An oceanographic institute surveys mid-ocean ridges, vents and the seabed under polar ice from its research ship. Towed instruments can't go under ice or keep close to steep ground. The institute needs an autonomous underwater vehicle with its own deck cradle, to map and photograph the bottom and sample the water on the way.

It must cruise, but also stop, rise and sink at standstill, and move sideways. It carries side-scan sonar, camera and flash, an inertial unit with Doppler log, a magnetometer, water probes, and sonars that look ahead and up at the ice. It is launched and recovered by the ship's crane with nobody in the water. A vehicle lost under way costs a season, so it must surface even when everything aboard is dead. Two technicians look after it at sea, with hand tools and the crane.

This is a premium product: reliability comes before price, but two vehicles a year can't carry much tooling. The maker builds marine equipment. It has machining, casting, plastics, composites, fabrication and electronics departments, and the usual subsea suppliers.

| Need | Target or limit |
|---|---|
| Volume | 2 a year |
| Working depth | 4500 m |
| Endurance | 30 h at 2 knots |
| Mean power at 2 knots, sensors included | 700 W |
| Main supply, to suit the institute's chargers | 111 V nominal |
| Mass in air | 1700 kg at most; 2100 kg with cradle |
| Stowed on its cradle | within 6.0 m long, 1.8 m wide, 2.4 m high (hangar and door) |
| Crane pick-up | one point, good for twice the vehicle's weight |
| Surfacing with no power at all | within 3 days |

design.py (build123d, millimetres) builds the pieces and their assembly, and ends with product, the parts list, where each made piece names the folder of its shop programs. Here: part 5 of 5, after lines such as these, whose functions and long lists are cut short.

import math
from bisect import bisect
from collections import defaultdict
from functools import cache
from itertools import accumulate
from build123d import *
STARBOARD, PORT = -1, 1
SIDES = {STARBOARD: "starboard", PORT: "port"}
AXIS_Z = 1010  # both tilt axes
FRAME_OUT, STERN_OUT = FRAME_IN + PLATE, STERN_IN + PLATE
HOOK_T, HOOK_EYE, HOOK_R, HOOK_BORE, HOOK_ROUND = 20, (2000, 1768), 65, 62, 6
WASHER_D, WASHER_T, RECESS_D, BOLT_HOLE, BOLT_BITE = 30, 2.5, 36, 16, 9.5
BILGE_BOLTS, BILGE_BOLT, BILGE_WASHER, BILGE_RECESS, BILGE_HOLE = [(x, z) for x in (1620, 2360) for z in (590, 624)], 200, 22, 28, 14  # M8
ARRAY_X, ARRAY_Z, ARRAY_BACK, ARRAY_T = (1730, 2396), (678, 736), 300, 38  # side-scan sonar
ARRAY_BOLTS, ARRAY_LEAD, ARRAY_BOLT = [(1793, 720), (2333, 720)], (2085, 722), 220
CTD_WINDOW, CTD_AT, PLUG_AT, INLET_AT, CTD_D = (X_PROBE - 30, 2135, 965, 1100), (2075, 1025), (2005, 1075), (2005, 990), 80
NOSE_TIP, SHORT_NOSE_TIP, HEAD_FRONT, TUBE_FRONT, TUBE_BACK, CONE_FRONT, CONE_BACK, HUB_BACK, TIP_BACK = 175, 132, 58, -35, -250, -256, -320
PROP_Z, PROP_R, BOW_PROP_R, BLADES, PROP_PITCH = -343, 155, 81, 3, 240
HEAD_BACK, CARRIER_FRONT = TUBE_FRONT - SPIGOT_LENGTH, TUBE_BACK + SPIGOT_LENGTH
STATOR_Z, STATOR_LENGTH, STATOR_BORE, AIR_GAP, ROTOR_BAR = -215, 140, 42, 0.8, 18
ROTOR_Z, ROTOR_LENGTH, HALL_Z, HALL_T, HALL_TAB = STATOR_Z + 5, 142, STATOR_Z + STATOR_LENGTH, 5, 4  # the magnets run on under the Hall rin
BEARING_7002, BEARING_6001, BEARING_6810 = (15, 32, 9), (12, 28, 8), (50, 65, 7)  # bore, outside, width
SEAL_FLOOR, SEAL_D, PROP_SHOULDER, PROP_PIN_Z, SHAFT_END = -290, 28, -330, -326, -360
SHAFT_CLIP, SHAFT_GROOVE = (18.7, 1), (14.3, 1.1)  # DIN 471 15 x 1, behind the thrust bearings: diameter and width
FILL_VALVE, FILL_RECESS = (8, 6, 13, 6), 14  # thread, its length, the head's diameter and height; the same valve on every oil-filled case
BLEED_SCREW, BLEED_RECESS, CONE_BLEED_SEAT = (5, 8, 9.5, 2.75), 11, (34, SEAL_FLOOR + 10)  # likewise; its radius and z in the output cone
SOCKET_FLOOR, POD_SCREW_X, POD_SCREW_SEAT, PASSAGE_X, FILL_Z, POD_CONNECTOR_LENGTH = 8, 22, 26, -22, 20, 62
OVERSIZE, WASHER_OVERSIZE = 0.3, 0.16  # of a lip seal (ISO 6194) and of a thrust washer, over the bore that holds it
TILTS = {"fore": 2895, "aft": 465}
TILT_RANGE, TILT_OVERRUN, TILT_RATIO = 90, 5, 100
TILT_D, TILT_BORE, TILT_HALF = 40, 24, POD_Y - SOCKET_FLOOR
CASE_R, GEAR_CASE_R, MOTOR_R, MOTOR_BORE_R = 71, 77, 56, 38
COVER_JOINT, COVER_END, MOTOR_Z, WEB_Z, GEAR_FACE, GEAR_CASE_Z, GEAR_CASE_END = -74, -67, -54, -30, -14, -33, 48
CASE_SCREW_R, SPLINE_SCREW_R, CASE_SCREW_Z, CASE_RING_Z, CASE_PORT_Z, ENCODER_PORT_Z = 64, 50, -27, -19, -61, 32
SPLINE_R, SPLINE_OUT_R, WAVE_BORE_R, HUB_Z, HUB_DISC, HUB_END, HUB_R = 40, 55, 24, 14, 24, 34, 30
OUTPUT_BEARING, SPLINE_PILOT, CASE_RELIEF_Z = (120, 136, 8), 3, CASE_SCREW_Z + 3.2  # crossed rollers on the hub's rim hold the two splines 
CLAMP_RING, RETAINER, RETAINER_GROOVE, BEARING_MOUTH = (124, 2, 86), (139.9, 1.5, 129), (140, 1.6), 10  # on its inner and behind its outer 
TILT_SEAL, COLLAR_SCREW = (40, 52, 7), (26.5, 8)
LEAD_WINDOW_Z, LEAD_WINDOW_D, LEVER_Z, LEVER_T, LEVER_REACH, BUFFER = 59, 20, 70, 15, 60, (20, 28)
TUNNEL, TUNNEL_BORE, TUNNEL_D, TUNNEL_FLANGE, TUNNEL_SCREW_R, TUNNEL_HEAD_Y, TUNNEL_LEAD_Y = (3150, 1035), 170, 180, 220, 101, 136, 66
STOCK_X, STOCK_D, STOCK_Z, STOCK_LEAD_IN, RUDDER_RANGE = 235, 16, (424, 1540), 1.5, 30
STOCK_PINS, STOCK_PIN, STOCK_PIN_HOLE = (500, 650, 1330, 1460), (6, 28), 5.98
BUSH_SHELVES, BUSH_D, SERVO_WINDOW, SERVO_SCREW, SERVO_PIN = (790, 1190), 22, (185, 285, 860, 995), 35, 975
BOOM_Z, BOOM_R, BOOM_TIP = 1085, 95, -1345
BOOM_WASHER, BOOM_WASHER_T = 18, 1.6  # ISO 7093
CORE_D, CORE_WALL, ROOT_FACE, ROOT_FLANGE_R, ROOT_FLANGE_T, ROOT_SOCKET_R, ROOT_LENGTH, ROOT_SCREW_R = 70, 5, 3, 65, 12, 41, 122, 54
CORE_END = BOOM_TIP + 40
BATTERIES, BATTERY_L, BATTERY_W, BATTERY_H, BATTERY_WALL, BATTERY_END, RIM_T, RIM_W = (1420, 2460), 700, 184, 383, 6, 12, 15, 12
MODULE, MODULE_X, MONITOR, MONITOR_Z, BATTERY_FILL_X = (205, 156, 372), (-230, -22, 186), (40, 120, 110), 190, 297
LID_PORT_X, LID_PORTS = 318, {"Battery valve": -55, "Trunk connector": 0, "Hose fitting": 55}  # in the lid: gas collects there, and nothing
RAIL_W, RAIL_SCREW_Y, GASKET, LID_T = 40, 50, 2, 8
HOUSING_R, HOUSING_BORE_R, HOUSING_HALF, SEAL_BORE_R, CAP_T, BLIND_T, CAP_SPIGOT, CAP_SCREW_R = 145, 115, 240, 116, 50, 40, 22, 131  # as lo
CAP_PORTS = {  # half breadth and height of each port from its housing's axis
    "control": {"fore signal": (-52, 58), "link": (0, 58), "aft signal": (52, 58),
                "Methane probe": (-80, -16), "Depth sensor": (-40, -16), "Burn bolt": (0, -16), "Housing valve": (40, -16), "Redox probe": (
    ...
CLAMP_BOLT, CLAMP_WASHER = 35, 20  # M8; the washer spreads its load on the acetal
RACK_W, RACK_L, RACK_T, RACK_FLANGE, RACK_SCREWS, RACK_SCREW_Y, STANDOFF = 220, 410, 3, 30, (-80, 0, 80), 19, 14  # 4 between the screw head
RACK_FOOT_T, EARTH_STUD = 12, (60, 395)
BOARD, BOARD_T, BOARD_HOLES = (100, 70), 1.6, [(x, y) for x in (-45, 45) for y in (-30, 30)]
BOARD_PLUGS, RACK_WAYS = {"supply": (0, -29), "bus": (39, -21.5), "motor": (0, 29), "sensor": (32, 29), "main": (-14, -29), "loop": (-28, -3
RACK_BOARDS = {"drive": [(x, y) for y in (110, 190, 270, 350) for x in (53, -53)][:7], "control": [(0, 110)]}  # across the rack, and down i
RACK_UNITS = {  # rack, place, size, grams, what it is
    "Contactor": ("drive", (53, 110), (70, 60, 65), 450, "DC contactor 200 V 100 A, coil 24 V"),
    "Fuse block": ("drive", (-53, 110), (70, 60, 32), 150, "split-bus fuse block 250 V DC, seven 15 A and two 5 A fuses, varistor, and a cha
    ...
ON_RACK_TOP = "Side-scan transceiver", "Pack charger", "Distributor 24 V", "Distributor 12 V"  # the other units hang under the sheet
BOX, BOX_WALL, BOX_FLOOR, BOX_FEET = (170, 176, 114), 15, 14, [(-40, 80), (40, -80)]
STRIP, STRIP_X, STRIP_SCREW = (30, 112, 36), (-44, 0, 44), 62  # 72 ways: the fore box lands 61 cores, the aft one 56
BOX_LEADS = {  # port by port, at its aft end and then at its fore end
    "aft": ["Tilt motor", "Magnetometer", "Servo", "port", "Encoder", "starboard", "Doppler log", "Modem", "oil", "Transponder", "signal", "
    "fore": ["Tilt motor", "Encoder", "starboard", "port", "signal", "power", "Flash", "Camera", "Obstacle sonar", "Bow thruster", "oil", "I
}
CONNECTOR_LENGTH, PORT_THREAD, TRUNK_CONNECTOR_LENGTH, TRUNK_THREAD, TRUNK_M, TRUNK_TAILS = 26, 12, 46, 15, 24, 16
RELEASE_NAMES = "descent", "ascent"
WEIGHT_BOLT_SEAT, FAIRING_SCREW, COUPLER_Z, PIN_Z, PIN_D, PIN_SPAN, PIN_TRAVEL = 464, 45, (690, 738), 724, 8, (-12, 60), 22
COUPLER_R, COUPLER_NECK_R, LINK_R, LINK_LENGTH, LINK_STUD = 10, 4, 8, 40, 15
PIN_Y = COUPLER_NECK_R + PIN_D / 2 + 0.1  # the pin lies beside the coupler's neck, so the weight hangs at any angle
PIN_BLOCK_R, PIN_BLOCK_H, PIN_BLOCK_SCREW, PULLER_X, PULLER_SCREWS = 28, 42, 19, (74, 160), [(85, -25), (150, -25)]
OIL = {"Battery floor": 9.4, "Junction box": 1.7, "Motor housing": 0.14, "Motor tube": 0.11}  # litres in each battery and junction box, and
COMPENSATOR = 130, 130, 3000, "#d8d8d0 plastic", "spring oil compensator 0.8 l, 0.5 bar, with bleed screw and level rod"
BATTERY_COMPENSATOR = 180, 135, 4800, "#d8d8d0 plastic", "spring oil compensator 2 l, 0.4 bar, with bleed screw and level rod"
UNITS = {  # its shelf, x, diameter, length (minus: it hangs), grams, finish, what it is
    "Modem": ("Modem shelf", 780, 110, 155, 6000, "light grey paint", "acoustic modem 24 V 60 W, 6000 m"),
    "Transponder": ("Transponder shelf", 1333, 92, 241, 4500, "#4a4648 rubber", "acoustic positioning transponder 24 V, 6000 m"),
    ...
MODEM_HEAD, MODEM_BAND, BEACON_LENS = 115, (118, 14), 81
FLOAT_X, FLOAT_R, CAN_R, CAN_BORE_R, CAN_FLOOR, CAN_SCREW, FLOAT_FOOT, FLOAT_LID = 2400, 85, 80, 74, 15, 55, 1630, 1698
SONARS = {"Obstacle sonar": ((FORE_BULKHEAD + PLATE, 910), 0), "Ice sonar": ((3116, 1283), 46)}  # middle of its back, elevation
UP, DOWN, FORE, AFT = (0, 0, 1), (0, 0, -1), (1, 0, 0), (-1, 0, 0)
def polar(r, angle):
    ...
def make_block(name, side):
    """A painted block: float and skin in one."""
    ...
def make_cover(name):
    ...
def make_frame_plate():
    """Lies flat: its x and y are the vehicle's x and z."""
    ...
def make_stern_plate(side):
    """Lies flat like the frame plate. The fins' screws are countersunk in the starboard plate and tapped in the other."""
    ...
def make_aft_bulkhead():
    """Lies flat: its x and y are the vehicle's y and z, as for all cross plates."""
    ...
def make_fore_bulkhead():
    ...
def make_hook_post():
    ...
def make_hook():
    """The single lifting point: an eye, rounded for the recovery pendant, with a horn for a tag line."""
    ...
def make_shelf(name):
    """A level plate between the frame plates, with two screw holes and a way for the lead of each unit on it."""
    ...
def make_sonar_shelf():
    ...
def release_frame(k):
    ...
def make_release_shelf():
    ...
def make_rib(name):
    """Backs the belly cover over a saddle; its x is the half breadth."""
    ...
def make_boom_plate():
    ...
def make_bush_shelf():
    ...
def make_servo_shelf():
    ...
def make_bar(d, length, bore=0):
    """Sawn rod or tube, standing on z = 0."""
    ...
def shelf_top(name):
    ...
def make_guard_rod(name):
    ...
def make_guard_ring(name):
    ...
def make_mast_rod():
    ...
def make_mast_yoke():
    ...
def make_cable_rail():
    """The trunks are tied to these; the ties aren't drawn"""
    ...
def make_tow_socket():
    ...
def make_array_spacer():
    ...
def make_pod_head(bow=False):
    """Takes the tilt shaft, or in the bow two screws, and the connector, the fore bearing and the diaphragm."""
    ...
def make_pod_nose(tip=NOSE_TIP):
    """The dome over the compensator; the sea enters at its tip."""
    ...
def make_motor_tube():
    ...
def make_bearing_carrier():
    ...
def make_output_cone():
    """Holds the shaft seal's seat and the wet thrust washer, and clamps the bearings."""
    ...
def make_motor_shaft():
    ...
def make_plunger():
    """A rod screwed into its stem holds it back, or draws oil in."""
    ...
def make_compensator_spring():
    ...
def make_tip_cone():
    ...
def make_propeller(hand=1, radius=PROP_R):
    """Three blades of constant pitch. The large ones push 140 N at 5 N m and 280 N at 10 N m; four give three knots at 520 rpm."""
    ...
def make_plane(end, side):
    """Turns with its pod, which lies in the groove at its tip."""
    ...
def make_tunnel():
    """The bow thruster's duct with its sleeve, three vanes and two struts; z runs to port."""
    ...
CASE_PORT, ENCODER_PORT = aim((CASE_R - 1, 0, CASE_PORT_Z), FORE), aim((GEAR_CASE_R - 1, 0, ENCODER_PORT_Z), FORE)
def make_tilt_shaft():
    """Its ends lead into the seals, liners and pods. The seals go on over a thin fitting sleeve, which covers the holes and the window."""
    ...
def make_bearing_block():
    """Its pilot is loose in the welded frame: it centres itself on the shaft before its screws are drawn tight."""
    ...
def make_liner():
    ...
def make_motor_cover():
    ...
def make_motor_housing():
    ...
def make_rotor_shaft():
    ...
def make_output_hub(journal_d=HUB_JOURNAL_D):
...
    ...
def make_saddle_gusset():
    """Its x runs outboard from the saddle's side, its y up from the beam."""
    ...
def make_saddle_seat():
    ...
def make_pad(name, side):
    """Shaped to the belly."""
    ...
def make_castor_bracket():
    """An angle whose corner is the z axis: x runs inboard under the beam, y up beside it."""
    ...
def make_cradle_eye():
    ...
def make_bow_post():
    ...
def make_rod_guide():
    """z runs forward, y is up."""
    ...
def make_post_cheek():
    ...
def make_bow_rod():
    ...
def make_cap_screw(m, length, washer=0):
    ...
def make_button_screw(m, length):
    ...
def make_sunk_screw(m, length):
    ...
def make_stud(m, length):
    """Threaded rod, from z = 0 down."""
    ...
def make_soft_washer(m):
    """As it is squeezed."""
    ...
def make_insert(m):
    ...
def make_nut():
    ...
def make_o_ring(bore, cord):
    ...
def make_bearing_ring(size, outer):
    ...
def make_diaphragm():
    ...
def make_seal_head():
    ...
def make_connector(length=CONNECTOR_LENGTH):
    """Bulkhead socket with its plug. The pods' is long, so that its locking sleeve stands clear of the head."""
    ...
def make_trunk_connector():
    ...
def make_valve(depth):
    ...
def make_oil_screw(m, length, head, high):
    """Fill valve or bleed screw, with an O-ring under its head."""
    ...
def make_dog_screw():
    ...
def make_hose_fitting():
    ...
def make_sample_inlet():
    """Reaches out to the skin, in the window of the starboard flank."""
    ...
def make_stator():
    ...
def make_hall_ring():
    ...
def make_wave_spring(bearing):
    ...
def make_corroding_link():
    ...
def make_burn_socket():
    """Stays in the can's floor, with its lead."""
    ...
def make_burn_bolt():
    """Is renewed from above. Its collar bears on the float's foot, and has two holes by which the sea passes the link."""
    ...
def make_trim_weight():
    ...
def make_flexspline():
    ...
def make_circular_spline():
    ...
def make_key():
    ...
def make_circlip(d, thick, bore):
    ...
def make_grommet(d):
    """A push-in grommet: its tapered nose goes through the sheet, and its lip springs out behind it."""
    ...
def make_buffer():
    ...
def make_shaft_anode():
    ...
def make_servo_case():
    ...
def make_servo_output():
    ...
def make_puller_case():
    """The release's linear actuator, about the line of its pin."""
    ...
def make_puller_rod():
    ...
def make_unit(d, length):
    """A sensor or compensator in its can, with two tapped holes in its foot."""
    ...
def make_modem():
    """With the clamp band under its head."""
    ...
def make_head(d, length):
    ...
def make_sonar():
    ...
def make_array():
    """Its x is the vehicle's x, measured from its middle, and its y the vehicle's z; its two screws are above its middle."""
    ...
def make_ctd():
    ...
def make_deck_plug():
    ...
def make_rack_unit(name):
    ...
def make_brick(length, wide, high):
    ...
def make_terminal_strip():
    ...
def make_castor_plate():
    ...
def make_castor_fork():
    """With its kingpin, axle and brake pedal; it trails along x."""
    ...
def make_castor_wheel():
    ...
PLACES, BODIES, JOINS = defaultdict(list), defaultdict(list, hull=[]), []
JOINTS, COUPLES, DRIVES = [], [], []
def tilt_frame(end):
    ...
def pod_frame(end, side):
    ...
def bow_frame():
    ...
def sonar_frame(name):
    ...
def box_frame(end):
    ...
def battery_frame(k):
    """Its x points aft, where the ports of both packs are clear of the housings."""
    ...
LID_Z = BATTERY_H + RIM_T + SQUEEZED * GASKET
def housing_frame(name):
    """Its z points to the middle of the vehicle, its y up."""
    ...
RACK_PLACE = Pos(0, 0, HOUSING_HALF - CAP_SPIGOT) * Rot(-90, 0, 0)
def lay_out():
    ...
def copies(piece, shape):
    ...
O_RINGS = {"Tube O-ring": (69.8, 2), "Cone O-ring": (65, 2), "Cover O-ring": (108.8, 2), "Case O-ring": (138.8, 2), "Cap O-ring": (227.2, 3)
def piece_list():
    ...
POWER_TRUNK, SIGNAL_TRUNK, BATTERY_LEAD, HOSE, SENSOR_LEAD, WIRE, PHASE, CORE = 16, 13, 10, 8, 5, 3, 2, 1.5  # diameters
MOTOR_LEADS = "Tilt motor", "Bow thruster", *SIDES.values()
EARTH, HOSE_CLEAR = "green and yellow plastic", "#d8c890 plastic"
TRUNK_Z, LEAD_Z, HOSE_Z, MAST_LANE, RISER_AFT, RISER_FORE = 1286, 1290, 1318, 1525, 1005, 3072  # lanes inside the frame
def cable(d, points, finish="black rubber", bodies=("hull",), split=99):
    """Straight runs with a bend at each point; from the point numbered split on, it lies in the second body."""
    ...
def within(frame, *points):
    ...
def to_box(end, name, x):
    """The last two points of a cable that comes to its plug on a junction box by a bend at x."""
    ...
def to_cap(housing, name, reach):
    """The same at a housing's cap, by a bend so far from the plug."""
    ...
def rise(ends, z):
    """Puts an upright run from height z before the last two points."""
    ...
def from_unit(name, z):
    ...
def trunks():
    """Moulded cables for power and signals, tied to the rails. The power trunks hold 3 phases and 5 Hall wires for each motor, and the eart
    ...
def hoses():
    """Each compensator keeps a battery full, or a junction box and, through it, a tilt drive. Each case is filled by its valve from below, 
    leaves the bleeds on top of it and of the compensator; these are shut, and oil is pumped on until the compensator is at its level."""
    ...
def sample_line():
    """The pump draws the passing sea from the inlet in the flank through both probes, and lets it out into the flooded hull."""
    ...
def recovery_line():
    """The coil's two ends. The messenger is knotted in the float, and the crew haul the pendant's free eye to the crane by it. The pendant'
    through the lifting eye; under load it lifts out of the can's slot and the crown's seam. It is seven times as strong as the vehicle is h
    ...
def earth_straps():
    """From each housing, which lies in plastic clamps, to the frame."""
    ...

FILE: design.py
def wing_leads(end):
    """From each pod along the shaft's bore, through its window, and in a slack bight to the box. Each is fed in from the shaft's end, bare end first;
    its bight follows the shaft to both stops, and gives the 150 mm by which the plug is drawn out and locked before the pod goes on."""
    x, out = TILTS[end], []
    for side, word in SIDES.items():
        u, y, top = x + side * (4.2 if end == "fore" else -4.2), LEAD_WINDOW_Z - side, (1085 if end == "aft" else 1130) + 12 * side
        lane = LEAD_WINDOW_Z + 1 + 6 * side
        if end == "aft":
            bight = to_box(end, word, 725)[::-1] + [(692, lane, 968 - 22 * side), (668, lane, 968 - 22 * side), (595, lane, 912 + 20 * side), (578 + 10 * side, lane, top), (u, y, top)]
        else:
            bight = to_box(end, word, 2782)[::-1] + [(2782, lane, 1050 + 10 * side), (2836, lane, 1050 + 10 * side), (2836, lane, top), (u, y, top)]
        run = bight + [(u, y, AXIS_Z - 3), (u, side * 300, AXIS_Z - 3), (x, side * 450, AXIS_Z), (x, side * (TILT_HALF - POD_CONNECTOR_LENGTH), AXIS_Z)]
        out.append(cable(HOSE, run, HOSE_CLEAR, ("hull", f"{end} wing"), len(bight)))
    return out


def tilt_plug(end, port, reach):
    return within(tilt_frame(end) * port, (0, 0, CONNECTOR_LENGTH), (0, 0, CONNECTOR_LENGTH + reach))


def sensor_leads():
    (sx, sz), (ax, az), servo, low = SONARS["Obstacle sonar"][0], ARRAY_LEAD, SERVO_WINDOW[2] + 45, 3040
    under = lambda name, housing, reach, z: from_unit(name, z) + [(UNITS[name][1] + (60 if housing == "control" else -60), CAP_PORTS[housing][name][0], z), *rise(to_cap(housing, name, reach), z)]
    from_below = lambda name, z: [(low, to_box("fore", name, 0)[0][1], z), (low, to_box("fore", name, 0)[0][1], 1130), *rise(to_box("fore", name, RISER_FORE), 1170)]
    runs = [from_unit("Doppler log", 924) + [(1030, -10, 924), (1030, -54, 930), *to_box("aft", "Doppler log", 995)],
            from_unit("Modem", 1080) + [(850, -18, 1080), *rise(to_box("aft", "Modem", RISER_AFT), 1080)],
            from_unit("Transponder", 1400) + rise(to_box("aft", "Transponder", RISER_AFT), 1400),
            [(CORE_END + 260, 0, BOOM_Z), (30, 0, BOOM_Z), (180, -13, BOOM_Z), (290, -13, BOOM_Z), (400, 0, 1098), (600, 0, 1098), (660, 0, 1080), (705, 0, 1080), *to_box("aft", "Magnetometer", 725)],
            [(STOCK_X + 38, 0, servo), (600, 0, servo), (650, 5, 938), (695, 5, 938), *to_box("aft", "Servo", 730)],
            tilt_plug("aft", ENCODER_PORT, 20) + [(625, -5, AXIS_Z), (692, -5, AXIS_Z - 5), *to_box("aft", "Encoder", 732)],
            tilt_plug("fore", ENCODER_PORT, 20) + [(3017, ENCODER_PORT_Z, 1165), *rise(to_box("fore", "Encoder", 2795), 1165)],
            from_unit("Camera", 850) + from_below("Camera", 900),
            from_unit("Flash", 850) + from_below("Flash", 850),
            [(sx, 0, sz), (3240, 0, sz), *from_below("Obstacle sonar", sz)],
            within(sonar_frame("Ice sonar"), (0, 0, 0), (0, 0, -22)) + to_box("fore", "Ice sonar", RISER_FORE - 10),
            under("Methane probe", "control", 22, 1304), under("Redox probe", "control", 22, 1304),
            from_unit("Beacon", MAST_LANE) + [(2460, 72, MAST_LANE), (2112, 72, MAST_LANE), (2112, 72, 1175), *to_cap("drive", "Beacon", 42)],
            under("Antenna", "drive", 26, MAST_LANE + 10), under("Sounder", "drive", 26, MAST_LANE + 17),
            [(FLOAT_X, 0, shelf_top("Deck")), (FLOAT_X, 0, MAST_LANE), (2340, -20, MAST_LANE), (2115, -20, MAST_LANE), (2115, -20, 1328), (1880, -20, 1328), (1880, -20, 1160), *to_cap("control", "Burn bolt", 94)],
            [(CTD_AT[0], -FRAME_OUT, CTD_AT[1]), (CTD_AT[0], -76, CTD_AT[1]), (2030, -40, 1015), (1950, 0, 1015), *to_cap("control", "CTD probe", 90)]]
    for side, word in SIDES.items():
        runs.append([(ax, side * ARRAY_BACK, az), (ax, side * 70, az), (ax, side * 70, 860), *rise(to_cap("control", f"{word} array", 50), 860)])
    for k, name in enumerate(RELEASE_NAMES):
        runs.append(within(release_frame(k), (PULLER_X[1] - 20, PIN_Y, PIN_Z + 18), (PULLER_X[1] - 20, PIN_Y, 820)) + rise(to_cap("control", name, 40), 820))
    return [cable(SENSOR_LEAD, run) for run in runs]


def bow_lead():
    x, top = TUNNEL[0], TUNNEL[1] + SOCKET_FLOOR + CONNECTOR_LENGTH
    return [cable(6, [(x, TUNNEL_HEAD_Y, top), (x, TUNNEL_HEAD_Y, top + 27), (x, TUNNEL_LEAD_Y, top + 27), *to_box("fore", "Bow thruster", x)])]


def inner_wires():
    """Inside the thrusters, tilt drives, junction boxes and batteries."""
    out = []
    for frame, body in [(pod_frame(end, side), f"{end} wing") for end in TILTS for side in SIDES] + [(bow_frame(), "hull")]:
        for d, y, x, z, finish in ((2.5, 0, -24, HALL_Z, "red plastic"), (CORE, -2.6, -31, HALL_Z + HALL_T, "grey plastic"), (CORE, 2.6, -24, HALL_Z, EARTH)):
            out.append(cable(d, within(frame, (SOCKET_FLOOR - PORT_THREAD, y, 0), (PASSAGE_X, y, 0), (PASSAGE_X, y, HEAD_BACK - 1), (x, y, z)), finish, (body,)))
    for end in TILTS:
        inside, reader = (CASE_R - 1 - PORT_THREAD, GEAR_CASE_R - 1 - PORT_THREAD), GEAR_CASE_END - 11
        out.append(cable(2, within(tilt_frame(end), (inside[0], 0, CASE_PORT_Z - 1.2), (42, 0, CASE_PORT_Z - 1.2), (42, 0, MOTOR_Z)), "red plastic"))
        out.append(cable(CORE, within(tilt_frame(end), (inside[1], 0, ENCODER_PORT_Z), (60, 0, ENCODER_PORT_Z), (55, 0, reader), (42, 0, reader)), "grey plastic"))
        for socket, name in zip(BOX_SOCKETS, BOX_LEADS[end]):
            x, y, z = (socket * Pos(0, 0, -TRUNK_THREAD if is_trunk(name) else -PORT_THREAD)).position
            if z > BOX_FLOOR + STRIP[2]:  # from above, a trunk to all three strips
                lands = zip(STRIP_X, (-5, 0, 5)) if is_trunk(name) else [(0, 0)]
                runs = [[(x, y + v, z), (u, y + v, z), (u, y + v, BOX_FLOOR + STRIP[2])] for u, v in lands]
            else:
                runs = [[(x, y, z), (math.copysign(STRIP_X[-1] + STRIP[0] / 2, x), y, z)]]
            d, cores = (PHASE, (-PHASE, 0, PHASE)) if name in MOTOR_LEADS else (WIRE, (0,))  # a motor's three phases land side by side
            out += [cable(d, within(box_frame(end), *[(u, v + step, w) for u, v, w in run]), "red plastic") for run in runs for step in cores if name != "oil"]
    for k in range(len(BATTERIES)):
        top, face, head = BATTERY_WALL + MODULE[2], MODULE_X[2] + MODULE[0] / 2, MONITOR_Z + MONITOR[2]
        links = [[(a, y, top), (a, y, top + 17), (b, y, top + 17), (b, y, top)] for a, b, y in ((MODULE_X[0] + 60, MODULE_X[1] - 60, 40), (MODULE_X[1] + 60, MODULE_X[2] - 60, 40))]
        links += [[(x, y, top), (x, y, top + 17), (face + 12, y, top + 17), (face + 12, y, head)] for x, y in ((MODULE_X[0], -25), (MODULE_X[2] + 60, 25))]
        links += [[(LID_PORT_X, y, head), (LID_PORT_X, y, LID_Z + LID_T - TRUNK_THREAD)] for y in (-4, 4)]
        out += [cable(4, within(battery_frame(k), *run), "red plastic") for run in links]
    return out

def rack_wires():
    """In each rack's frame: x across, y down from the cap, z up from the sheet."""
    top = STANDOFF + BOARD_T + 10

    def port(name, lead, u=0, v=0):
        x, z, _ = cap_port(name, lead).position
        return [(x + u, y, z + v) for y in ((TRUNK_THREAD if is_trunk(lead) else PORT_THREAD) - CAP_T - CAP_SPIGOT, 14)]

    pin = lambda board, plug, u=0: (board[0] + BOARD_PLUGS[plug][0] + u, board[1] + BOARD_PLUGS[plug][1])
    down = lambda at, z: [(*at, z), (*at, top)]
    arch = lambda a, b, z: down((a.X, a.Y), z)[::-1] + down((b.X, b.Y), z)
    end = lambda unit, way, u, z: (RACK_UNITS[unit][1][0] + u, RACK_UNITS[unit][1][1] + way * RACK_UNITS[unit][2][1] / 2, z)
    come = lambda point: [(point[0], point[1] - 14, point[2]), point]
    through = lambda x, y, start, stop: [(x, y, start), (x, y, stop)]  # a grommet
    flank_of = lambda unit, way, v, z: (RACK_UNITS[unit][1][0] + way * RACK_UNITS[unit][2][0] / 2, RACK_UNITS[unit][1][1] + v, z)

    def onto(unit, u, v, z):
        """From height z to the terminals on a unit's free face."""
        _, (x, y), (_, _, high), *_ = RACK_UNITS[unit]
        return [(x + u, y + v, z), (x + u, y + v, RACK_T + high if unit in ON_RACK_TOP else -high)]

    boards, safety = RACK_BOARDS["drive"], RACK_BOARDS["control"][0]

    drive = [(4, port("drive", lead) + come(end("Contactor", -1, u, -55))) for lead, u in (("battery 1", -25), ("battery 2", 13))]
    drive += [(WIRE, port("drive", "Deck plug", -3) + [(-40, 30, -20), *come(end("Fuse block", -1, 0, -20))]), (CORE, port("drive", "Deck plug", 3) + come(end("Contactor", -1, -25, -30)))]  # charging; the loops
    drive += [(CORE, port("drive", "Deck plug", 0, 4) + through(0, 31, -16, 40) + port("drive", "link", 0, -4)[::-1])]  # Ethernet, and the backup pack's loop
    drive += [(d, [flank_of("Contactor", -1, v, -22), flank_of("Fuse block", 1, v, -22)]) for d, v in ((6, -10), (WIRE, 10))]  # past the contactor for the drivers, ahead of it for the converters
    drive += [(CORE, [end("Contactor", 1, 0, -48), (53, 162, -48), (-82, 240, -48), *onto("Branch fuses", 0, 0, -48)]), (CORE, [end("Converter 12 V", 1, 0, -12), end("Insulation monitor", -1, 0, -12)])]
    chain = [Vector(pin(board, "bus")) for board in boards[-2::-2] + boards[::2]]  # the CAN bus: up one column and down the other
    drive += [(CORE, port("drive", "link", -4) + [(-10, 70, 56), (-10, chain[0].Y - 14, 56), *down((chain[0].X - 1.6, chain[0].Y), 56)])]
    for k, (x, y) in enumerate(pin(board, "supply") for board in boards):
        lane, riser, low, high = -1 - 5 * (k % 2), 56 - 4 * (k // 2), -14 - 4 * (k // 2), top + 12 + 3.5 * (k // 2)
        drive.append((WIRE, [end("Fuse block", -1, 30 - 10 * (k % 2), low), (lane, riser, low), (lane, riser, high), (lane, y, high), (x, y, high), (x, y, top)]))
    for u in (0, 8):  # the converters' feed and its return
        drive += [(WIRE, [end("Fuse block", 1, u, -20), end("Converter 24 V", -1, u - 53, -20)]), (WIRE, [end("Converter 24 V", 1, 40 + u, -12), end("Converter 12 V", -1, 40 + u, -12)])]
    drive += [(WIRE, port("drive", "link", 4) + through(9, 42, 58, -42) + [(9, 150, -42), (-70, 260, -42), *onto("Branch fuses", 12, -20, -42)])]
    drive += [(WIRE, [end("Converter 24 V", 1, -66, -12), end("Branch fuses", -1, 16, -12)]),
              (WIRE, [end("Converter 12 V", 1, -45, -12), (-45, 398, -12), (-70, 398, -12), end("Branch fuses", 1, 12, -12)])]
    drive += [(CORE, port("drive", "link", 0, 4) + through(8, 35, 62, -70) + come(end("Drive leak probe", -1, 8, -70)))]
    drive += [(CORE, port("drive", "link", -4, 4) + through(-9, 38, 62, -62) + [(-9, 150, -62), (-32, 283, -62), (-32, 300, -62), *onto("Insulation monitor", -15, 0, -62)])]  # its CAN lead
    drive += [(CORE, arch(a + (1.6, 0), b - (1.6, 0), 52)) for a, b in zip(chain, chain[1:])]
    for k, board in enumerate(boards):
        z = 58 + 5 * (k // 2)
        for d, r, start, plug, lift in ((2.5, 3, 270, "motor", 0), (CORE, 5.5, 225, "sensor", 2.5)):
            u, v = polar(r, start + (0, -90, 90, 180)[k // 2])
            drive.append((d, port("drive", ("fore power", "aft power")[k % 2], u, v) + [(board[0] + 2 * u, 60, z + lift), *down(pin(board, plug), z + lift)]))
    drive += [(CORE, port("drive", lead) + [(-95, 60, z), end("Branch fuses", -1, -13, z)]) for lead, z in (("Beacon", -12), ("Antenna", -20))]
    drive.append((CORE, port("drive", "Sounder") + [(95, 60, -20), (95, 301, -20), flank_of("Branch fuses", 1, -39, -20)]))

    control = [(CORE, port("control", lead) + come(end(unit, -1, u, z))) for lead, unit, u, z in (
        ("Methane probe", "Computer", -33, -16), ("Redox probe", "Logger", 33, -16), ("CTD probe", "Logger", -30, -56))]
    for lead, x, y, z, at in (("ascent", -13, 42, 45, pin(safety, "motor", -10)), ("Burn bolt", 0, 34, 50, pin(safety, "motor")), ("descent", 13, 42, 45, pin(safety, "motor", 10)),
                              ("Depth sensor", -7, 35, 54, pin(safety, "depth"))):
        control.append((CORE, port("control", lead) + through(x, y, -22, z) + down(at, z)))
    for lead, unit, x, y, u in (("fore signal", "Computer", -12, 50, 20), ("link", "Computer", -4, 48, 35), ("aft signal", "Logger", 12, 50, -20)):
        control.append((WIRE, port("control", lead) + through(x, y, 58, -30) + come(end(unit, -1, u, -30))))
    control += [(CORE, port("control", "link", u, 4) + down(at, 62)) for u, at in ((-4, pin(safety, "loop")), (4, pin(safety, "sensor", 2)))]
    rails = {-1: "Distributor 24 V", 1: "Distributor 12 V"}
    for way, unit in rails.items():  # its feed, and its outputs to the nearer and the further trunk
        near, far = ("aft signal", "fore signal")[::way]
        control += [(WIRE, port("control", "link", 4 * way, -3) + [(30 * way, 70, 72), *onto(unit, -32 * way, -35, 72)]),
                    (WIRE, port("control", near, 4 * way, 3) + onto(unit, -6 * way, -35, 61)),
                    (WIRE, port("control", far, 4 * way, 3) + [(-48 * way, 150, 88 + 2 * way), *onto(unit, -20 * way, -10, 88 + 2 * way)])]
    for lead, way, x, y, u, z in (("Methane probe", -1, -5, 56, -16, 76), ("Redox probe", 1, 7, 35, 16, 76), ("CTD probe", 1, 5, 42, 6, 80)):
        control.append((CORE, port("control", lead, 0, 3) + through(x, y, -26, z) + onto(rails[way], u, -35, z)))
    control += [(CORE, onto(rails[-1], 12, -35, 54)[::-1] + down(pin(safety, "main"), 54)), (CORE, onto(rails[-1], 20, -35, 50)[::-1] + onto("Pack charger", -20, 0, 50)),
                (WIRE, onto(rails[1], -20, -35, 66)[::-1] + through(4, 49, 66, -42) + come(end("Logger", -1, -38, -42))),
                (CORE, down(pin(safety, "bus", 2), 44)[::-1] + onto(rails[1], -12, -35, 44)), (CORE, onto(rails[1], -30, 30, 52)[::-1] + onto(rails[-1], 30, 30, 52))]
    sonar = "Side-scan transceiver"  # its two arrays, its feed and its data
    control += [(CORE, port("control", f"{word} array") + through(x, y, -40, z) + onto(sonar, u, -40, z)) for word, x, y, u, z in (("starboard", -10, 39, -8, 50), ("port", 8, 55, 8, 58))]
    control += [(CORE, onto(rails[-1], -28, -35, 54)[::-1] + onto(sonar, -9, 40, 54)), (CORE, onto(sonar, 14, 40, 58)[::-1] + through(4, 299, 58, -15) + [end("Network switch", 1, 12, -15)])]
    control += [(CORE, [end(unit, 1, 0, -15), end("Network switch", -1, RACK_UNITS[unit][1][0], -15)]) for unit in ("Computer", "Logger")]
    control.append((CORE, [flank_of("Computer", 1, 0, -30), flank_of("Logger", -1, 0, -30)]))
    control.append((CORE, down(pin(safety, "bus"), 34)[::-1] + through(3, 57, 34, -16) + come(end("Computer", -1, 42, -16))))
    control.append((CORE, [end("Backup pack", -1, 0, -40), *through(0, 295, -40, 40), *down(pin(safety, "supply"), 40)]))
    control.append((CORE, [end("Backup pack", -1, -4, -30), *through(-4, 295, -30, 15), end("Pack charger", 1, -4, 15)]))
    control.append((CORE, [end("Leak probe", -1, 4, -75), *through(4, 293, -75, 46), *down(pin(safety, "sensor", -2), 46)]))
    earth = cable(2, within(housing_frame("drive") * RACK_PLACE, flank_of("Insulation monitor", 1, 2, -24), (*EARTH_STUD, -24), (*EARTH_STUD, -6)), EARTH)
    return [earth] + [cable(d, within(housing_frame(name) * RACK_PLACE, *run), "red plastic" if d > 2 else "grey plastic") for name, runs in (("drive", drive), ("control", control)) for d, run in runs]


def harness():
    return trunks() + hoses() + sample_line() + recovery_line() + wing_leads("fore") + wing_leads("aft") + bow_lead() + sensor_leads() + earth_straps() + inner_wires() + rack_wires()


if __name__ == "__main__":
    order = lay_out()
    assembly = Compound(children=[
        *copies("Frame plate", make_frame_plate()),  # Frame plate
        *copies("Hook post", make_hook_post()),  # Hook post
        *copies("Lifting hook", make_hook()),  # Lifting hook
        *copies("Aft bulkhead", make_aft_bulkhead()),  # Aft bulkhead
        *copies("Fore bulkhead", make_fore_bulkhead()),  # Fore bulkhead
        *copies("Log shelf", make_shelf("Log shelf")),  # Log shelf
        *copies("Modem shelf", make_shelf("Modem shelf")),  # Modem shelf
        *copies("Transponder shelf", make_shelf("Transponder shelf")),  # Transponder shelf
        *copies("Probe shelf", make_shelf("Probe shelf")),  # Probe shelf
        *copies("Oil shelf", make_shelf("Oil shelf")),  # Oil shelf
        *copies("Deck", make_shelf("Deck")),  # Deck
        *copies("Box shelf", make_shelf("Box shelf")),  # Box shelf
        *copies("Camera shelf", make_shelf("Camera shelf")),  # Camera shelf
        *copies("Release shelf", make_release_shelf()),  # Release shelf
        *copies("Sonar shelf", make_sonar_shelf()),  # Sonar shelf
        *copies("Cable rail", make_cable_rail()),  # Cable rail
        *copies("Stern plate port", make_stern_plate(PORT)),  # Stern plate port
        *copies("Bush shelf", make_bush_shelf()),  # Bush shelf
        *copies("Servo shelf", make_servo_shelf()),  # Servo shelf
        *copies("Stern plate starboard", make_stern_plate(STARBOARD)),  # Stern plate starboard
        *copies("Boom plate", make_boom_plate()),  # Boom plate
        *copies("Tow socket", make_tow_socket()),  # Tow socket
        *copies("Aft rib", make_rib("aft")),  # Aft rib
        *copies("Fore rib", make_rib("fore")),  # Fore rib
        *copies("Modem guard rod", make_guard_rod("Modem")),  # Modem guard rod
        *copies("Modem guard ring", make_guard_ring("Modem")),  # Modem guard ring
        *copies("Sounder guard rod", make_guard_rod("Sounder")),  # Sounder guard rod
        *copies("Sounder guard ring", make_guard_ring("Sounder")),  # Sounder guard ring
        *copies("Mast rod", make_mast_rod()),  # Mast rod
        *copies("Mast yoke", make_mast_yoke()),  # Mast yoke
        *copies("Modem", make_modem()),  # Modem
        *copies("Modem head", make_head(UNITS["Modem"][2], MODEM_HEAD)),  # Modem head
        *copies("Transponder", make_unit(UNITS["Transponder"][2], abs(UNITS["Transponder"][3]))),  # Transponder
        *copies("Beacon", make_unit(UNITS["Beacon"][2], abs(UNITS["Beacon"][3]))),  # Beacon
        *copies("Beacon lens", make_head(UNITS["Beacon"][2], BEACON_LENS)),  # Beacon lens
        *copies("Antenna", make_unit(UNITS["Antenna"][2], abs(UNITS["Antenna"][3]))),  # Antenna
        *copies("Sounder", make_unit(UNITS["Sounder"][2], abs(UNITS["Sounder"][3]))),  # Sounder
        *copies("Doppler log", make_unit(UNITS["Doppler log"][2], abs(UNITS["Doppler log"][3]))),  # Doppler log
        *copies("Camera", make_unit(UNITS["Camera"][2], abs(UNITS["Camera"][3]))),  # Camera
        *copies("Flash", make_unit(UNITS["Flash"][2], abs(UNITS["Flash"][3]))),  # Flash
        *copies("Methane probe", make_unit(UNITS["Methane probe"][2], abs(UNITS["Methane probe"][3]))),  # Methane probe
        *copies("Redox probe", make_unit(UNITS["Redox probe"][2], abs(UNITS["Redox probe"][3]))),  # Redox probe
        *copies("Sample pump", make_unit(UNITS["Sample pump"][2], abs(UNITS["Sample pump"][3]))),  # Sample pump
        *copies("Compensator", make_unit(*COMPENSATOR[:2])),  # Compensator
        *copies("Battery compensator", make_unit(*BATTERY_COMPENSATOR[:2])),  # Battery compensator
        *copies("Anode", make_unit(UNITS["Anode"][2], abs(UNITS["Anode"][3]))),  # Anode
        *copies("Obstacle sonar", make_sonar()),  # Obstacle sonar
        *copies("Ice sonar", make_sonar()),  # Ice sonar
        *copies("CTD probe", make_ctd()),  # CTD probe
        *copies("Deck plug", make_deck_plug()),  # Deck plug
        *copies("Sample inlet", make_sample_inlet()),  # Sample inlet
        *copies("Float can", make_float_can()),  # Float can
        *copies("Line coil", make_bar(2 * CAN_BORE_R - 0.4, FLOAT_FOOT - shelf_top("Deck") - CAN_FLOOR, 40.5)),  # Line coil
        *copies("Float spring", make_float_spring()),  # Float spring
        *copies("Float", make_float()),  # Float
        *copies("Float nut", make_float_nut()),  # Float nut
        *copies("Burn bolt", make_burn_bolt()),  # Burn bolt
        *copies("Burn socket", make_burn_socket()),  # Burn socket
        *copies("Junction box", make_junction_box()),  # Junction box
        *copies("Connector", make_connector()),  # Connector
        *copies("Pod connector", make_connector(POD_CONNECTOR_LENGTH)),  # Pod connector
        *copies("Trunk connector", make_trunk_connector()),  # Trunk connector
        *copies("Hose fitting", make_hose_fitting()),  # Hose fitting
        *copies("Terminal strip", make_terminal_strip()),  # Terminal strip
        *copies("Box gasket", make_box_gasket()),  # Box gasket
        *copies("Box lid", make_box_lid()),  # Box lid
        *copies("Box valve", make_valve(LID_T)),  # Box valve
        *copies("Fill valve", make_oil_screw(*FILL_VALVE)),  # Fill valve
        *copies("Bleed screw", make_oil_screw(*BLEED_SCREW)),  # Bleed screw
        *copies("Motor housing", make_motor_housing()),  # Motor housing
        *copies("Case O-ring", make_o_ring(*O_RINGS["Case O-ring"])),  # Case O-ring
        *copies("Bearing 6810 inner", make_bearing_ring(BEARING_6810, outer=False)),  # Bearing 6810 inner
        *copies("Bearing 6810 outer", make_bearing_ring(BEARING_6810, outer=True)),  # Bearing 6810 outer
        *copies("Wave spring 65", make_wave_spring(BEARING_6810)),  # Wave spring 65
        *copies("Output bearing inner", make_bearing_ring(OUTPUT_BEARING, outer=False)),  # Output bearing inner
        *copies("Output bearing outer", make_bearing_ring(OUTPUT_BEARING, outer=True)),  # Output bearing outer
        *copies("Tilt stator", make_bar(2 * MOTOR_R - 0.05, WEB_Z - MOTOR_Z, 2 * MOTOR_BORE_R)),  # Tilt stator
        *copies("Rotor shaft", make_rotor_shaft()),  # Rotor shaft
        *copies("Tilt rotor", make_bar(2 * MOTOR_BORE_R - 1.2, WEB_Z - MOTOR_Z - 1, BEARING_6810[0] + 2.08)),  # Tilt rotor
        *copies("Motor cover", make_motor_cover()),  # Motor cover
        *copies("Cover O-ring", make_o_ring(*O_RINGS["Cover O-ring"])),  # Cover O-ring
        *copies("Shaft seal", make_bar(TILT_SEAL[1] + OVERSIZE, TILT_SEAL[2], TILT_SEAL[0] + 0.05)),  # Shaft seal
        *copies("Flexspline", make_flexspline()),  # Flexspline
        *copies("Wave generator", make_bar(2 * SPLINE_R - 0.9, 11, 2 * WAVE_BORE_R)),  # Wave generator
        *copies("Tilt shaft", make_tilt_shaft()),  # Tilt shaft
        *copies("Key", make_key()),  # Key
        *copies("Output hub", make_output_hub()),  # Output hub
        *copies("Dog screw", make_dog_screw()),  # Dog screw
        *copies("Clamp ring", make_clamp_ring()),  # Clamp ring
        *copies("Retaining ring", make_circlip(*RETAINER)),  # Retaining ring
        *copies("Circular spline", make_circular_spline()),  # Circular spline
        *copies("Encoder ring", make_bar(76, 4, 2 * HUB_R + 0.05)),  # Encoder ring
        *copies("Gear housing", make_gear_housing()),  # Gear housing
        *copies("Encoder reader", make_bar(84, 4, 58)),  # Encoder reader
        *copies("Stop lever", make_stop_lever()),  # Stop lever
        *copies("Button screw M8x20", make_button_screw(8, 20)),  # Button screw M8x20
        *copies("Bearing block", make_bearing_block()),  # Bearing block
        *copies("Liner", make_liner()),  # Liner
        *copies("Buffer", make_buffer()),  # Buffer
        *copies("Shaft anode", make_shaft_anode()),  # Shaft anode
        *copies("Tunnel", make_tunnel()),  # Tunnel
        *copies("Insert M6x12", make_insert(6)),  # Insert M6x12
        *copies("Pod head", make_pod_head()),  # Pod head
        *copies("Bow head", make_pod_head(bow=True)),  # Bow head
        *copies("Tube O-ring", make_o_ring(*O_RINGS["Tube O-ring"])),  # Tube O-ring
        *copies("Bearing 6001 inner", make_bearing_ring(BEARING_6001, outer=False)),  # Bearing 6001 inner
        *copies("Bearing 6001 outer", make_bearing_ring(BEARING_6001, outer=True)),  # Bearing 6001 outer
        *copies("Wave spring 28", make_wave_spring(BEARING_6001)),  # Wave spring 28
        *copies("Diaphragm", make_diaphragm()),  # Diaphragm
        *copies("Plunger", make_plunger()),  # Plunger
        *copies("Compensator spring", make_compensator_spring()),  # Compensator spring
        *copies("Short nose", make_pod_nose(SHORT_NOSE_TIP)),  # Short nose
        *copies("Motor shaft", make_motor_shaft()),  # Motor shaft
        *copies("Tunnel rotor", make_bar(STATOR_BORE - 2 * AIR_GAP, ROTOR_LENGTH, ROTOR_BAR + 0.04)),  # Tunnel rotor
        *copies("Bearing carrier", make_bearing_carrier()),  # Bearing carrier
        *copies("Bearing 7002 inner", make_bearing_ring(BEARING_7002, outer=False)),  # Bearing 7002 inner
        *copies("Bearing 7002 outer", make_bearing_ring(BEARING_7002, outer=True)),  # Bearing 7002 outer
        *copies("Shaft clip", make_circlip(*SHAFT_CLIP, SHAFT_GROOVE[0])),  # Shaft clip
        *copies("Seal head", make_seal_head()),  # Seal head
        *copies("Output cone", make_output_cone()),  # Output cone
        *copies("Cone O-ring", make_o_ring(*O_RINGS["Cone O-ring"])),  # Cone O-ring
        *copies("Seal seat", make_bar(SEAL_D, 7, 16)),  # Seal seat
        *copies("Thrust washer", make_bar(36 + WASHER_OVERSIZE, 4, 16)),  # Thrust washer
        *copies("Motor tube", make_motor_tube()),  # Motor tube
        *copies("Tunnel stator", make_stator()),  # Tunnel stator
        *copies("Hall ring", make_hall_ring()),  # Hall ring
        *copies("Drive pin", make_bar(4, 28)),  # Drive pin
        *copies("Bow propeller", make_propeller(1, BOW_PROP_R)),  # Bow propeller
        *copies("Tip cone", make_tip_cone()),  # Tip cone
        *copies("Rudder bush", make_rudder_bush()),  # Rudder bush
        *copies("Circlip", make_circlip(BUSH_D + 5, 1.2, BUSH_D - 1)),  # Circlip
        *copies("Servo case", make_servo_case()),  # Servo case
        *copies("Servo output", make_servo_output()),  # Servo output
        *copies("Rudder stock", make_rudder_stock()),  # Rudder stock
        *copies("Stock pin", make_bar(*STOCK_PIN)),  # Stock pin
        *copies("Upper fin", make_fin("upper")),  # Upper fin
        *copies("Insert M8x20", make_insert(8)),  # Insert M8x20
        *copies("Lower fin", make_fin("lower")),  # Lower fin
        *copies("Canister", make_canister()),  # Canister
        *copies("Pin block", make_pin_block()),  # Pin block
        *copies("Drop weight", make_drop_weight()),  # Drop weight
        *copies("Coupler", make_coupler()),  # Coupler
        *copies("Link insulator", make_link_insulator()),  # Link insulator
        *copies("Corroding link", make_corroding_link()),  # Corroding link
        *copies("Weight fairing", make_weight_fairing()),  # Weight fairing
        *copies("Release spring", make_release_spring()),  # Release spring
        *copies("Puller case", make_puller_case()),  # Puller case
        *copies("Puller rod", make_puller_rod()),  # Puller rod
        *copies("Release pin", make_release_pin()),  # Release pin
        *copies("Battery floor", make_battery_floor()),  # Battery floor
        *copies("Battery side", make_battery_side()),  # Battery side
        *copies("Battery end", make_battery_end()),  # Battery end
        *copies("Battery rim", make_battery_rim()),  # Battery rim
        *copies("Cell module", make_brick(*MODULE)),  # Cell module
        *copies("Battery monitor", make_brick(*MONITOR)),  # Battery monitor
        *copies("Battery gasket", make_battery_gasket()),  # Battery gasket
        *copies("Battery lid", make_battery_lid()),  # Battery lid
        *copies("Battery valve", make_valve(LID_T)),  # Battery valve
        *copies("Battery rail", make_battery_rail()),  # Battery rail
        *copies("Control rack", make_rack("control")),  # Control rack
        *copies("Standoff", make_bar(4.2, STANDOFF, 3)),  # Standoff
        *copies("Rack foot", make_rack_foot()),  # Rack foot
        *copies("Grommet 40", make_grommet(40)),  # Grommet 40
        *copies("Grommet 20", make_grommet(20)),  # Grommet 20
        *copies("Computer", make_rack_unit("Computer")),  # Computer
        *copies("Logger", make_rack_unit("Logger")),  # Logger
        *copies("Network switch", make_rack_unit("Network switch")),  # Network switch
        *copies("Side-scan transceiver", make_rack_unit("Side-scan transceiver")),  # Side-scan transceiver
        *copies("Leak probe", make_rack_unit("Leak probe")),  # Leak probe
        *copies("Backup pack", make_rack_unit("Backup pack")),  # Backup pack
        *copies("Pack charger", make_rack_unit("Pack charger")),  # Pack charger
        *copies("Distributor 24 V", make_rack_unit("Distributor 24 V")),  # Distributor 24 V
        *copies("Distributor 12 V", make_rack_unit("Distributor 12 V")),  # Distributor 12 V
        *copies("Safety board", make_board()),  # Safety board
        *copies("Pressure tube", make_pressure_tube()),  # Pressure tube
        *copies("Connector cap", make_end_cap("control")),  # Connector cap
        *copies("Drive cap", make_end_cap("drive")),  # Drive cap
        *copies("Housing valve", make_valve(PORT_THREAD)),  # Housing valve
        *copies("Depth sensor", make_valve(PORT_THREAD)),  # Depth sensor
        *copies("Cap O-ring", make_o_ring(*O_RINGS["Cap O-ring"])),  # Cap O-ring
        *copies("Blind cap", make_end_cap()),  # Blind cap
        *copies("Housing clamp", make_housing_clamp()),  # Housing clamp
        *copies("Drive rack", make_rack("drive")),  # Drive rack
        *copies("Contactor", make_rack_unit("Contactor")),  # Contactor
        *copies("Fuse block", make_rack_unit("Fuse block")),  # Fuse block
        *copies("Insulation monitor", make_rack_unit("Insulation monitor")),  # Insulation monitor
        *copies("Converter 24 V", make_rack_unit("Converter 24 V")),  # Converter 24 V
        *copies("Converter 12 V", make_rack_unit("Converter 12 V")),  # Converter 12 V
        *copies("Branch fuses", make_rack_unit("Branch fuses")),  # Branch fuses
        *copies("Motor driver", make_board()),  # Motor driver
        *copies("Trim weight", make_trim_weight()),  # Trim weight
        *copies("Upper tail starboard", make_block("Upper tail", STARBOARD)),  # Upper tail starboard
        *copies("Lower tail starboard", make_block("Lower tail", STARBOARD)),  # Lower tail starboard
        *copies("Quarter starboard", make_block("Quarter", STARBOARD)),  # Quarter starboard
        *copies("Aft flank starboard", make_block("Aft flank", STARBOARD)),  # Aft flank starboard
        *copies("Mid flank starboard", make_block("Mid flank", STARBOARD)),  # Mid flank starboard
        *copies("Probe flank starboard", make_block("Probe flank", STARBOARD)),  # Probe flank starboard
        *copies("Fore flank starboard", make_block("Fore flank", STARBOARD)),  # Fore flank starboard
        *copies("Bilge starboard", make_block("Bilge", STARBOARD)),  # Bilge starboard
        *copies("Nose starboard", make_block("Nose", STARBOARD)),  # Nose starboard
        *copies("Nape starboard", make_block("Nape", STARBOARD)),  # Nape starboard
        *copies("Shoulder starboard", make_block("Shoulder", STARBOARD)),  # Shoulder starboard
        *copies("Aft crown starboard", make_block("Aft crown", STARBOARD)),  # Aft crown starboard
        *copies("Fore crown starboard", make_block("Fore crown", STARBOARD)),  # Fore crown starboard
        *copies("Brow starboard", make_block("Brow", STARBOARD)),  # Brow starboard
        *copies("Side-scan array", make_array()),  # Side-scan array
        *copies("Array spacer", make_array_spacer()),  # Array spacer
        *copies("Soft washer M10", make_soft_washer(10)),  # Soft washer M10
        *copies("Soft washer M8", make_soft_washer(8)),  # Soft washer M8
        *copies("Upper tail port", make_block("Upper tail", PORT)),  # Upper tail port
        *copies("Lower tail port", make_block("Lower tail", PORT)),  # Lower tail port
        *copies("Quarter port", make_block("Quarter", PORT)),  # Quarter port
        *copies("Aft flank port", make_block("Aft flank", PORT)),  # Aft flank port
        *copies("Mid flank port", make_block("Mid flank", PORT)),  # Mid flank port
        *copies("Probe flank port", make_block("Probe flank", PORT)),  # Probe flank port
        *copies("Fore flank port", make_block("Fore flank", PORT)),  # Fore flank port
        *copies("Bilge port", make_block("Bilge", PORT)),  # Bilge port
        *copies("Nose port", make_block("Nose", PORT)),  # Nose port
        *copies("Nape port", make_block("Nape", PORT)),  # Nape port
        *copies("Shoulder port", make_block("Shoulder", PORT)),  # Shoulder port
        *copies("Aft crown port", make_block("Aft crown", PORT)),  # Aft crown port
        *copies("Fore crown port", make_block("Fore crown", PORT)),  # Fore crown port
        *copies("Brow port", make_block("Brow", PORT)),  # Brow port
        *copies("Stern cover", make_cover("stern")),  # Stern cover
        *copies("Aft cover", make_cover("aft")),  # Aft cover
        *copies("Waist cover", make_cover("waist")),  # Waist cover
        *copies("Keel cover", make_cover("keel")),  # Keel cover
        *copies("Fore cover", make_cover("fore")),  # Fore cover
        *copies("Boom root", make_boom_root()),  # Boom root
        *copies("Boom eye", make_boom_eye()),  # Boom eye
        *copies("Boom lug", make_boom_lug()),  # Boom lug
        *copies("Boom core", make_boom_core()),  # Boom core
        *copies("Magnetometer", make_bar(CORE_D - 2 * CORE_WALL - 0.2, 250)),  # Magnetometer
        *copies("Boom half", make_boom_half()),  # Boom half
        *copies("Boom washer", make_bar(BOOM_WASHER, BOOM_WASHER_T, 6.4)),  # Boom washer
        *copies("Boom skid", make_boom_skid()),  # Boom skid
        *copies("Guide cone", make_guide_cone()),  # Guide cone
        *copies("Upper flap", make_flap("upper")),  # Upper flap
        *copies("Lower flap", make_flap("lower")),  # Lower flap
        *copies("Fin cap", make_fin_cap()),  # Fin cap
        *copies("Heel plate", make_heel_plate()),  # Heel plate
        *copies("Fore plane starboard", make_plane("fore", STARBOARD)),  # Fore plane starboard
        *copies("Pod nose", make_pod_nose()),  # Pod nose
        *copies("Thruster rotor", make_bar(STATOR_BORE - 2 * AIR_GAP, ROTOR_LENGTH, ROTOR_BAR + 0.04)),  # Thruster rotor
        *copies("Thruster stator", make_stator()),  # Thruster stator
        *copies("Propeller starboard", make_propeller(1)),  # Propeller starboard
        *copies("Fore plane port", make_plane("fore", PORT)),  # Fore plane port
        *copies("Propeller port", make_propeller(-1)),  # Propeller port
        *copies("Aft plane starboard", make_plane("aft", STARBOARD)),  # Aft plane starboard
        *copies("Aft plane port", make_plane("aft", PORT)),  # Aft plane port
        *copies("Beam", make_beam()),  # Beam
        *copies("Cross beam", make_cross_beam()),  # Cross beam
        *copies("End plate", make_end_plate()),  # End plate
        *copies("Aft cheek", make_cheek("aft")),  # Aft cheek
        *copies("Saddle seat", make_saddle_seat()),  # Saddle seat
        *copies("Saddle side", make_saddle_side()),  # Saddle side
        *copies("Saddle gusset", make_saddle_gusset()),  # Saddle gusset
        *copies("Fore cheek", make_cheek("fore")),  # Fore cheek
        *copies("Cradle eye", make_cradle_eye()),  # Cradle eye
        *copies("Bow post", make_bow_post()),  # Bow post
        *copies("Rod guide", make_rod_guide()),  # Rod guide
        *copies("Post cheek", make_post_cheek()),  # Post cheek
        *copies("Aft pad starboard", make_pad("aft", STARBOARD)),  # Aft pad starboard
        *copies("Aft pad port", make_pad("aft", PORT)),  # Aft pad port
        *copies("Fore pad starboard", make_pad("fore", STARBOARD)),  # Fore pad starboard
        *copies("Fore pad port", make_pad("fore", PORT)),  # Fore pad port
        *copies("Castor bracket", make_castor_bracket()),  # Castor bracket
        *copies("Castor plate", make_castor_plate()),  # Castor plate
        *copies("Castor fork", make_castor_fork()),  # Castor fork
        *copies("Castor wheel", make_castor_wheel()),  # Castor wheel
        *copies("Bow rod", make_bow_rod()),  # Bow rod
        *copies("Cap screw M3x8", make_cap_screw(3, 8)),  # Cap screw M3x8
        *copies("Cap screw M4x10", make_cap_screw(4, 10)),  # Cap screw M4x10
        *copies("Cap screw M4x12", make_cap_screw(4, 12)),  # Cap screw M4x12
        *copies("Cap screw M5x12", make_cap_screw(5, 12)),  # Cap screw M5x12
        *copies("Cap screw M5x16", make_cap_screw(5, 16)),  # Cap screw M5x16
        *copies("Cap screw M5x20", make_cap_screw(5, 20)),  # Cap screw M5x20
        *copies("Cap screw M5x25", make_cap_screw(5, 25)),  # Cap screw M5x25
        *copies("Cap screw M5x35", make_cap_screw(5, 35)),  # Cap screw M5x35
        *copies("Cap screw M6x10", make_cap_screw(6, 10)),  # Cap screw M6x10
        *copies("Cap screw M6x12", make_cap_screw(6, 12)),  # Cap screw M6x12
        *copies("Cap screw M6x16", make_cap_screw(6, 16)),  # Cap screw M6x16
        *copies("Cap screw M6x20", make_cap_screw(6, 20)),  # Cap screw M6x20
        *copies("Cap screw M6x25", make_cap_screw(6, 25)),  # Cap screw M6x25
        *copies("Cap screw M6x50", make_cap_screw(6, 50)),  # Cap screw M6x50
        *copies("Cap screw M6x110", make_cap_screw(6, 110)),  # Cap screw M6x110
        *copies("Cap screw M8x16", make_cap_screw(8, 16)),  # Cap screw M8x16
        *copies("Cap screw M8x20", make_cap_screw(8, 20)),  # Cap screw M8x20
        *copies("Cap screw M8x25", make_cap_screw(8, 25)),  # Cap screw M8x25
        *copies("Clamp bolt M8x35", make_cap_screw(8, CLAMP_BOLT, CLAMP_WASHER)),  # Clamp bolt M8x35
        *copies("Cap screw M8x40", make_cap_screw(8, 40)),  # Cap screw M8x40
        *copies("Cap screw M8x60", make_cap_screw(8, 60)),  # Cap screw M8x60
        *copies("Cap screw M8x70", make_cap_screw(8, 70)),  # Cap screw M8x70
        *copies("Cap screw M8x120", make_cap_screw(8, 120)),  # Cap screw M8x120
        *copies("Foam bolt M8x200", make_cap_screw(8, BILGE_BOLT, BILGE_WASHER)),  # Foam bolt M8x200
        *copies("Cap screw M10x16", make_cap_screw(10, 16)),  # Cap screw M10x16
        *copies("Cap screw M10x20", make_cap_screw(10, 20)),  # Cap screw M10x20
        *copies("Cap screw M10x25", make_cap_screw(10, 25)),  # Cap screw M10x25
        *copies("Cap screw M10x100", make_cap_screw(10, 100)),  # Cap screw M10x100
        *copies("Cap screw M10x220", make_cap_screw(10, 220)),  # Cap screw M10x220

        *copies("Foam bolt M10x35", make_cap_screw(10, 35, WASHER_D)),  # Foam bolt M10x35
        *copies("Foam bolt M10x60", make_cap_screw(10, 60, WASHER_D)),  # Foam bolt M10x60
        *copies("Foam bolt M10x100", make_cap_screw(10, 100, WASHER_D)),  # Foam bolt M10x100
        *copies("Foam bolt M10x140", make_cap_screw(10, 140, WASHER_D)),  # Foam bolt M10x140
        *copies("Foam bolt M10x180", make_cap_screw(10, 180, WASHER_D)),  # Foam bolt M10x180
        *copies("Foam bolt M10x220", make_cap_screw(10, 220, WASHER_D)),  # Foam bolt M10x220
        *copies("Lock nut M6", make_nut()),  # Lock nut M6
        *copies("Stud M8x55", make_stud(8, 55)),  # Stud M8x55
        *copies("Stud M10x30", make_stud(10, 2 * LINK_STUD)),  # Stud M10x30
        *copies("Sunk screw M4x12", make_sunk_screw(4, 12)),  # Sunk screw M4x12
        *copies("Sunk screw M5x16", make_sunk_screw(5, 16)),  # Sunk screw M5x16
        *copies("Sunk screw M5x40", make_sunk_screw(5, 40)),  # Sunk screw M5x40
        *copies("Sunk screw M6x20", make_sunk_screw(6, 20)),  # Sunk screw M6x20
        *copies("Sunk screw M8x55", make_sunk_screw(8, 55)),  # Sunk screw M8x55
    ])

    PROPELLERS = [joint["name"] for joint in JOINTS if joint["name"].endswith("propeller")]
    spin = lambda turns: {name: 360 * turns * (-1 if "port" in name else 1) for name in PROPELLERS}
    product = {
        "name": "Tansuo 4500 autonomous underwater vehicle on its deck cradle",
        "yearly": 2,
        "pieces": piece_list(),
        "bodies": dict(BODIES),
        "joins": JOINS,
        "joints": JOINTS,
        "couples": COUPLES,
        "drives": DRIVES,
        "fills": [{"in": f"{vessel}-{k + 1}", "of": "mineral oil", "litres": litres} for vessel, litres in OIL.items() for k in range(len(PLACES[vessel]))],
        # Rails. 111 V, 60 A, unearthed: two packs of three 37 V 100 Ah modules (22 kWh), each behind its own 40 A fuse and two-pole contactor, through the battery cables to the drive housing.
        #   There, through 5 A fuses, the converters for 24 V, 16 A and 12 V, 8 A; through the drive contactor and 15 A fuses, the drivers.
        #   The converters' branch fuses: 1 A each for beacon, antenna, sounder and the contactor's coil, and 15 A and 8 A for the link cable to the two distributors in the control housing.
        #   These give each device a switch and a fuse of its own, which trips before the rail sags. 24 V: modem and flash 5 A; servo, Doppler log and safety board 3 A; transponder, both sonars,
        #   side-scan transceiver, camera, methane probe and pack charger 2 A. 12 V: computer and logger 3 A; network switch 1 A; magnetometer, redox probe, CTD probe and both encoders 0.5 A. All start switched on.
        #   24 V, 4 Ah: the backup pack, which its charger keeps full from the 24 V rail. The safety board takes pack and rail through a diode each.
        #   Charging: deck socket, blocking diode and 15 A fuse, so that the open socket is dead. The socket also carries Ethernet, by the link cable to the network switch.
        # Motors. Drivers 1, 3, 5 and 7 feed the two fore thrusters, the fore tilt motor and the bow thruster, drivers 2, 4 and 6 the two aft thrusters and the aft tilt motor:
        #   power trunk, junction box, lead. A thruster takes 5 A, 10 A at its peak, a tilt motor 1.5 A and 3 A. Hall sensors answer by screened cores in the same trunk, and each driver filters them.
        #   There are no brakes and no fans.
        # Commands. One CAN bus joins the computer, the safety board and, by the link cable, the drivers and the insulation monitor; the tilt encoders reach it by the signal trunks.
        #   It runs at 250 kbit/s. The two encoders are its far ends and hold its two terminators; no other node has one.
        #   Its ground is the converters' return. Drivers and monitor meet it through isolated transceivers, so the packs' minus touches neither it nor any wet low-voltage lead.
        # Rudder servo, modem, transponder, Doppler log, magnetometer, sonars, camera and flash: 24 V or 12 V from the distributors and data from the computer and logger, by signal trunk and junction box.
        #   Probes and side-scan arrays plug into the control housing, where a transceiver drives the arrays and sends their echoes to the logger through the network switch.
        #   The sample pump plugs into the methane probe; beacon, antenna and sounder into the drive housing, and reach the computer by the link cable.
        # Safety board. In: its own depth sensor, and a leak probe in each housing. Out, each with its own 2 A fuse: the two release actuators and the burn bolt, which is switched in both poles.
        #   The weights and the float are also held by a corroding link each, insulated at both ends.
        # Stop. The run plug in the deck socket closes three loops: the packs' contactors, the drive contactor and the backup pack's switch. Pulled, it leaves every drive, rail and cable dead.
        #   The charger's plug closes only the first. Under water the safety board holds its own switch on.
        # Earth. Straps tie the housings to the frame, and a core of each thruster's lead ties its case; the monitor reports a leak from either pole to them. Five zinc anodes guard the aluminium cases.
        # A cable of several cores, with its return, is drawn as one
        "cables": harness(),
        "order": order,
        "show": [
            {"move": {**spin(3), "rudder": RUDDER_RANGE}, "seconds": 1.2},
            {"move": {**spin(6), "rudder": -RUDDER_RANGE, "fore tilt": -TILT_RANGE, "aft tilt": -TILT_RANGE}, "seconds": 1.6},
            {"move": {**spin(9), "rudder": 0, "fore tilt": 45, "aft tilt": -45}, "seconds": 1.4},
            {"move": {**spin(12), "fore tilt": 0, "aft tilt": 0, "descent pin": PIN_TRAVEL, "ascent pin": PIN_TRAVEL}, "seconds": 1.2},
            {"move": {**spin(14), "descent weight": 300, "ascent weight": 300}, "seconds": 0.8},
        ],
        "spec": {
            "grams": 1_860_000,  # the vehicle's 1500 kg, of which 530 are syntactic foam (1100 l at 0.48 g/cm3), and 360 kg for the cradle as drawn
            "size": [None, None, 2173], "volts": 111, "watts": 700, "run_hours": 30,  # at two knots
            "depth_m": 4500,
            "loads": [{"on": "Lifting hook-1", "newtons": 30_000, "way": list(UP), "at": [HOOK_EYE[0], 0, HOOK_EYE[1] + HOOK_BORE / 2]},  # twice the vehicle's weight
                      *[{"joint": drive["joint"], "newton_metres": drive["rated"]} for drive in DRIVES if drive["joint"].endswith(("tilt", "rudder"))]],
        },
    }
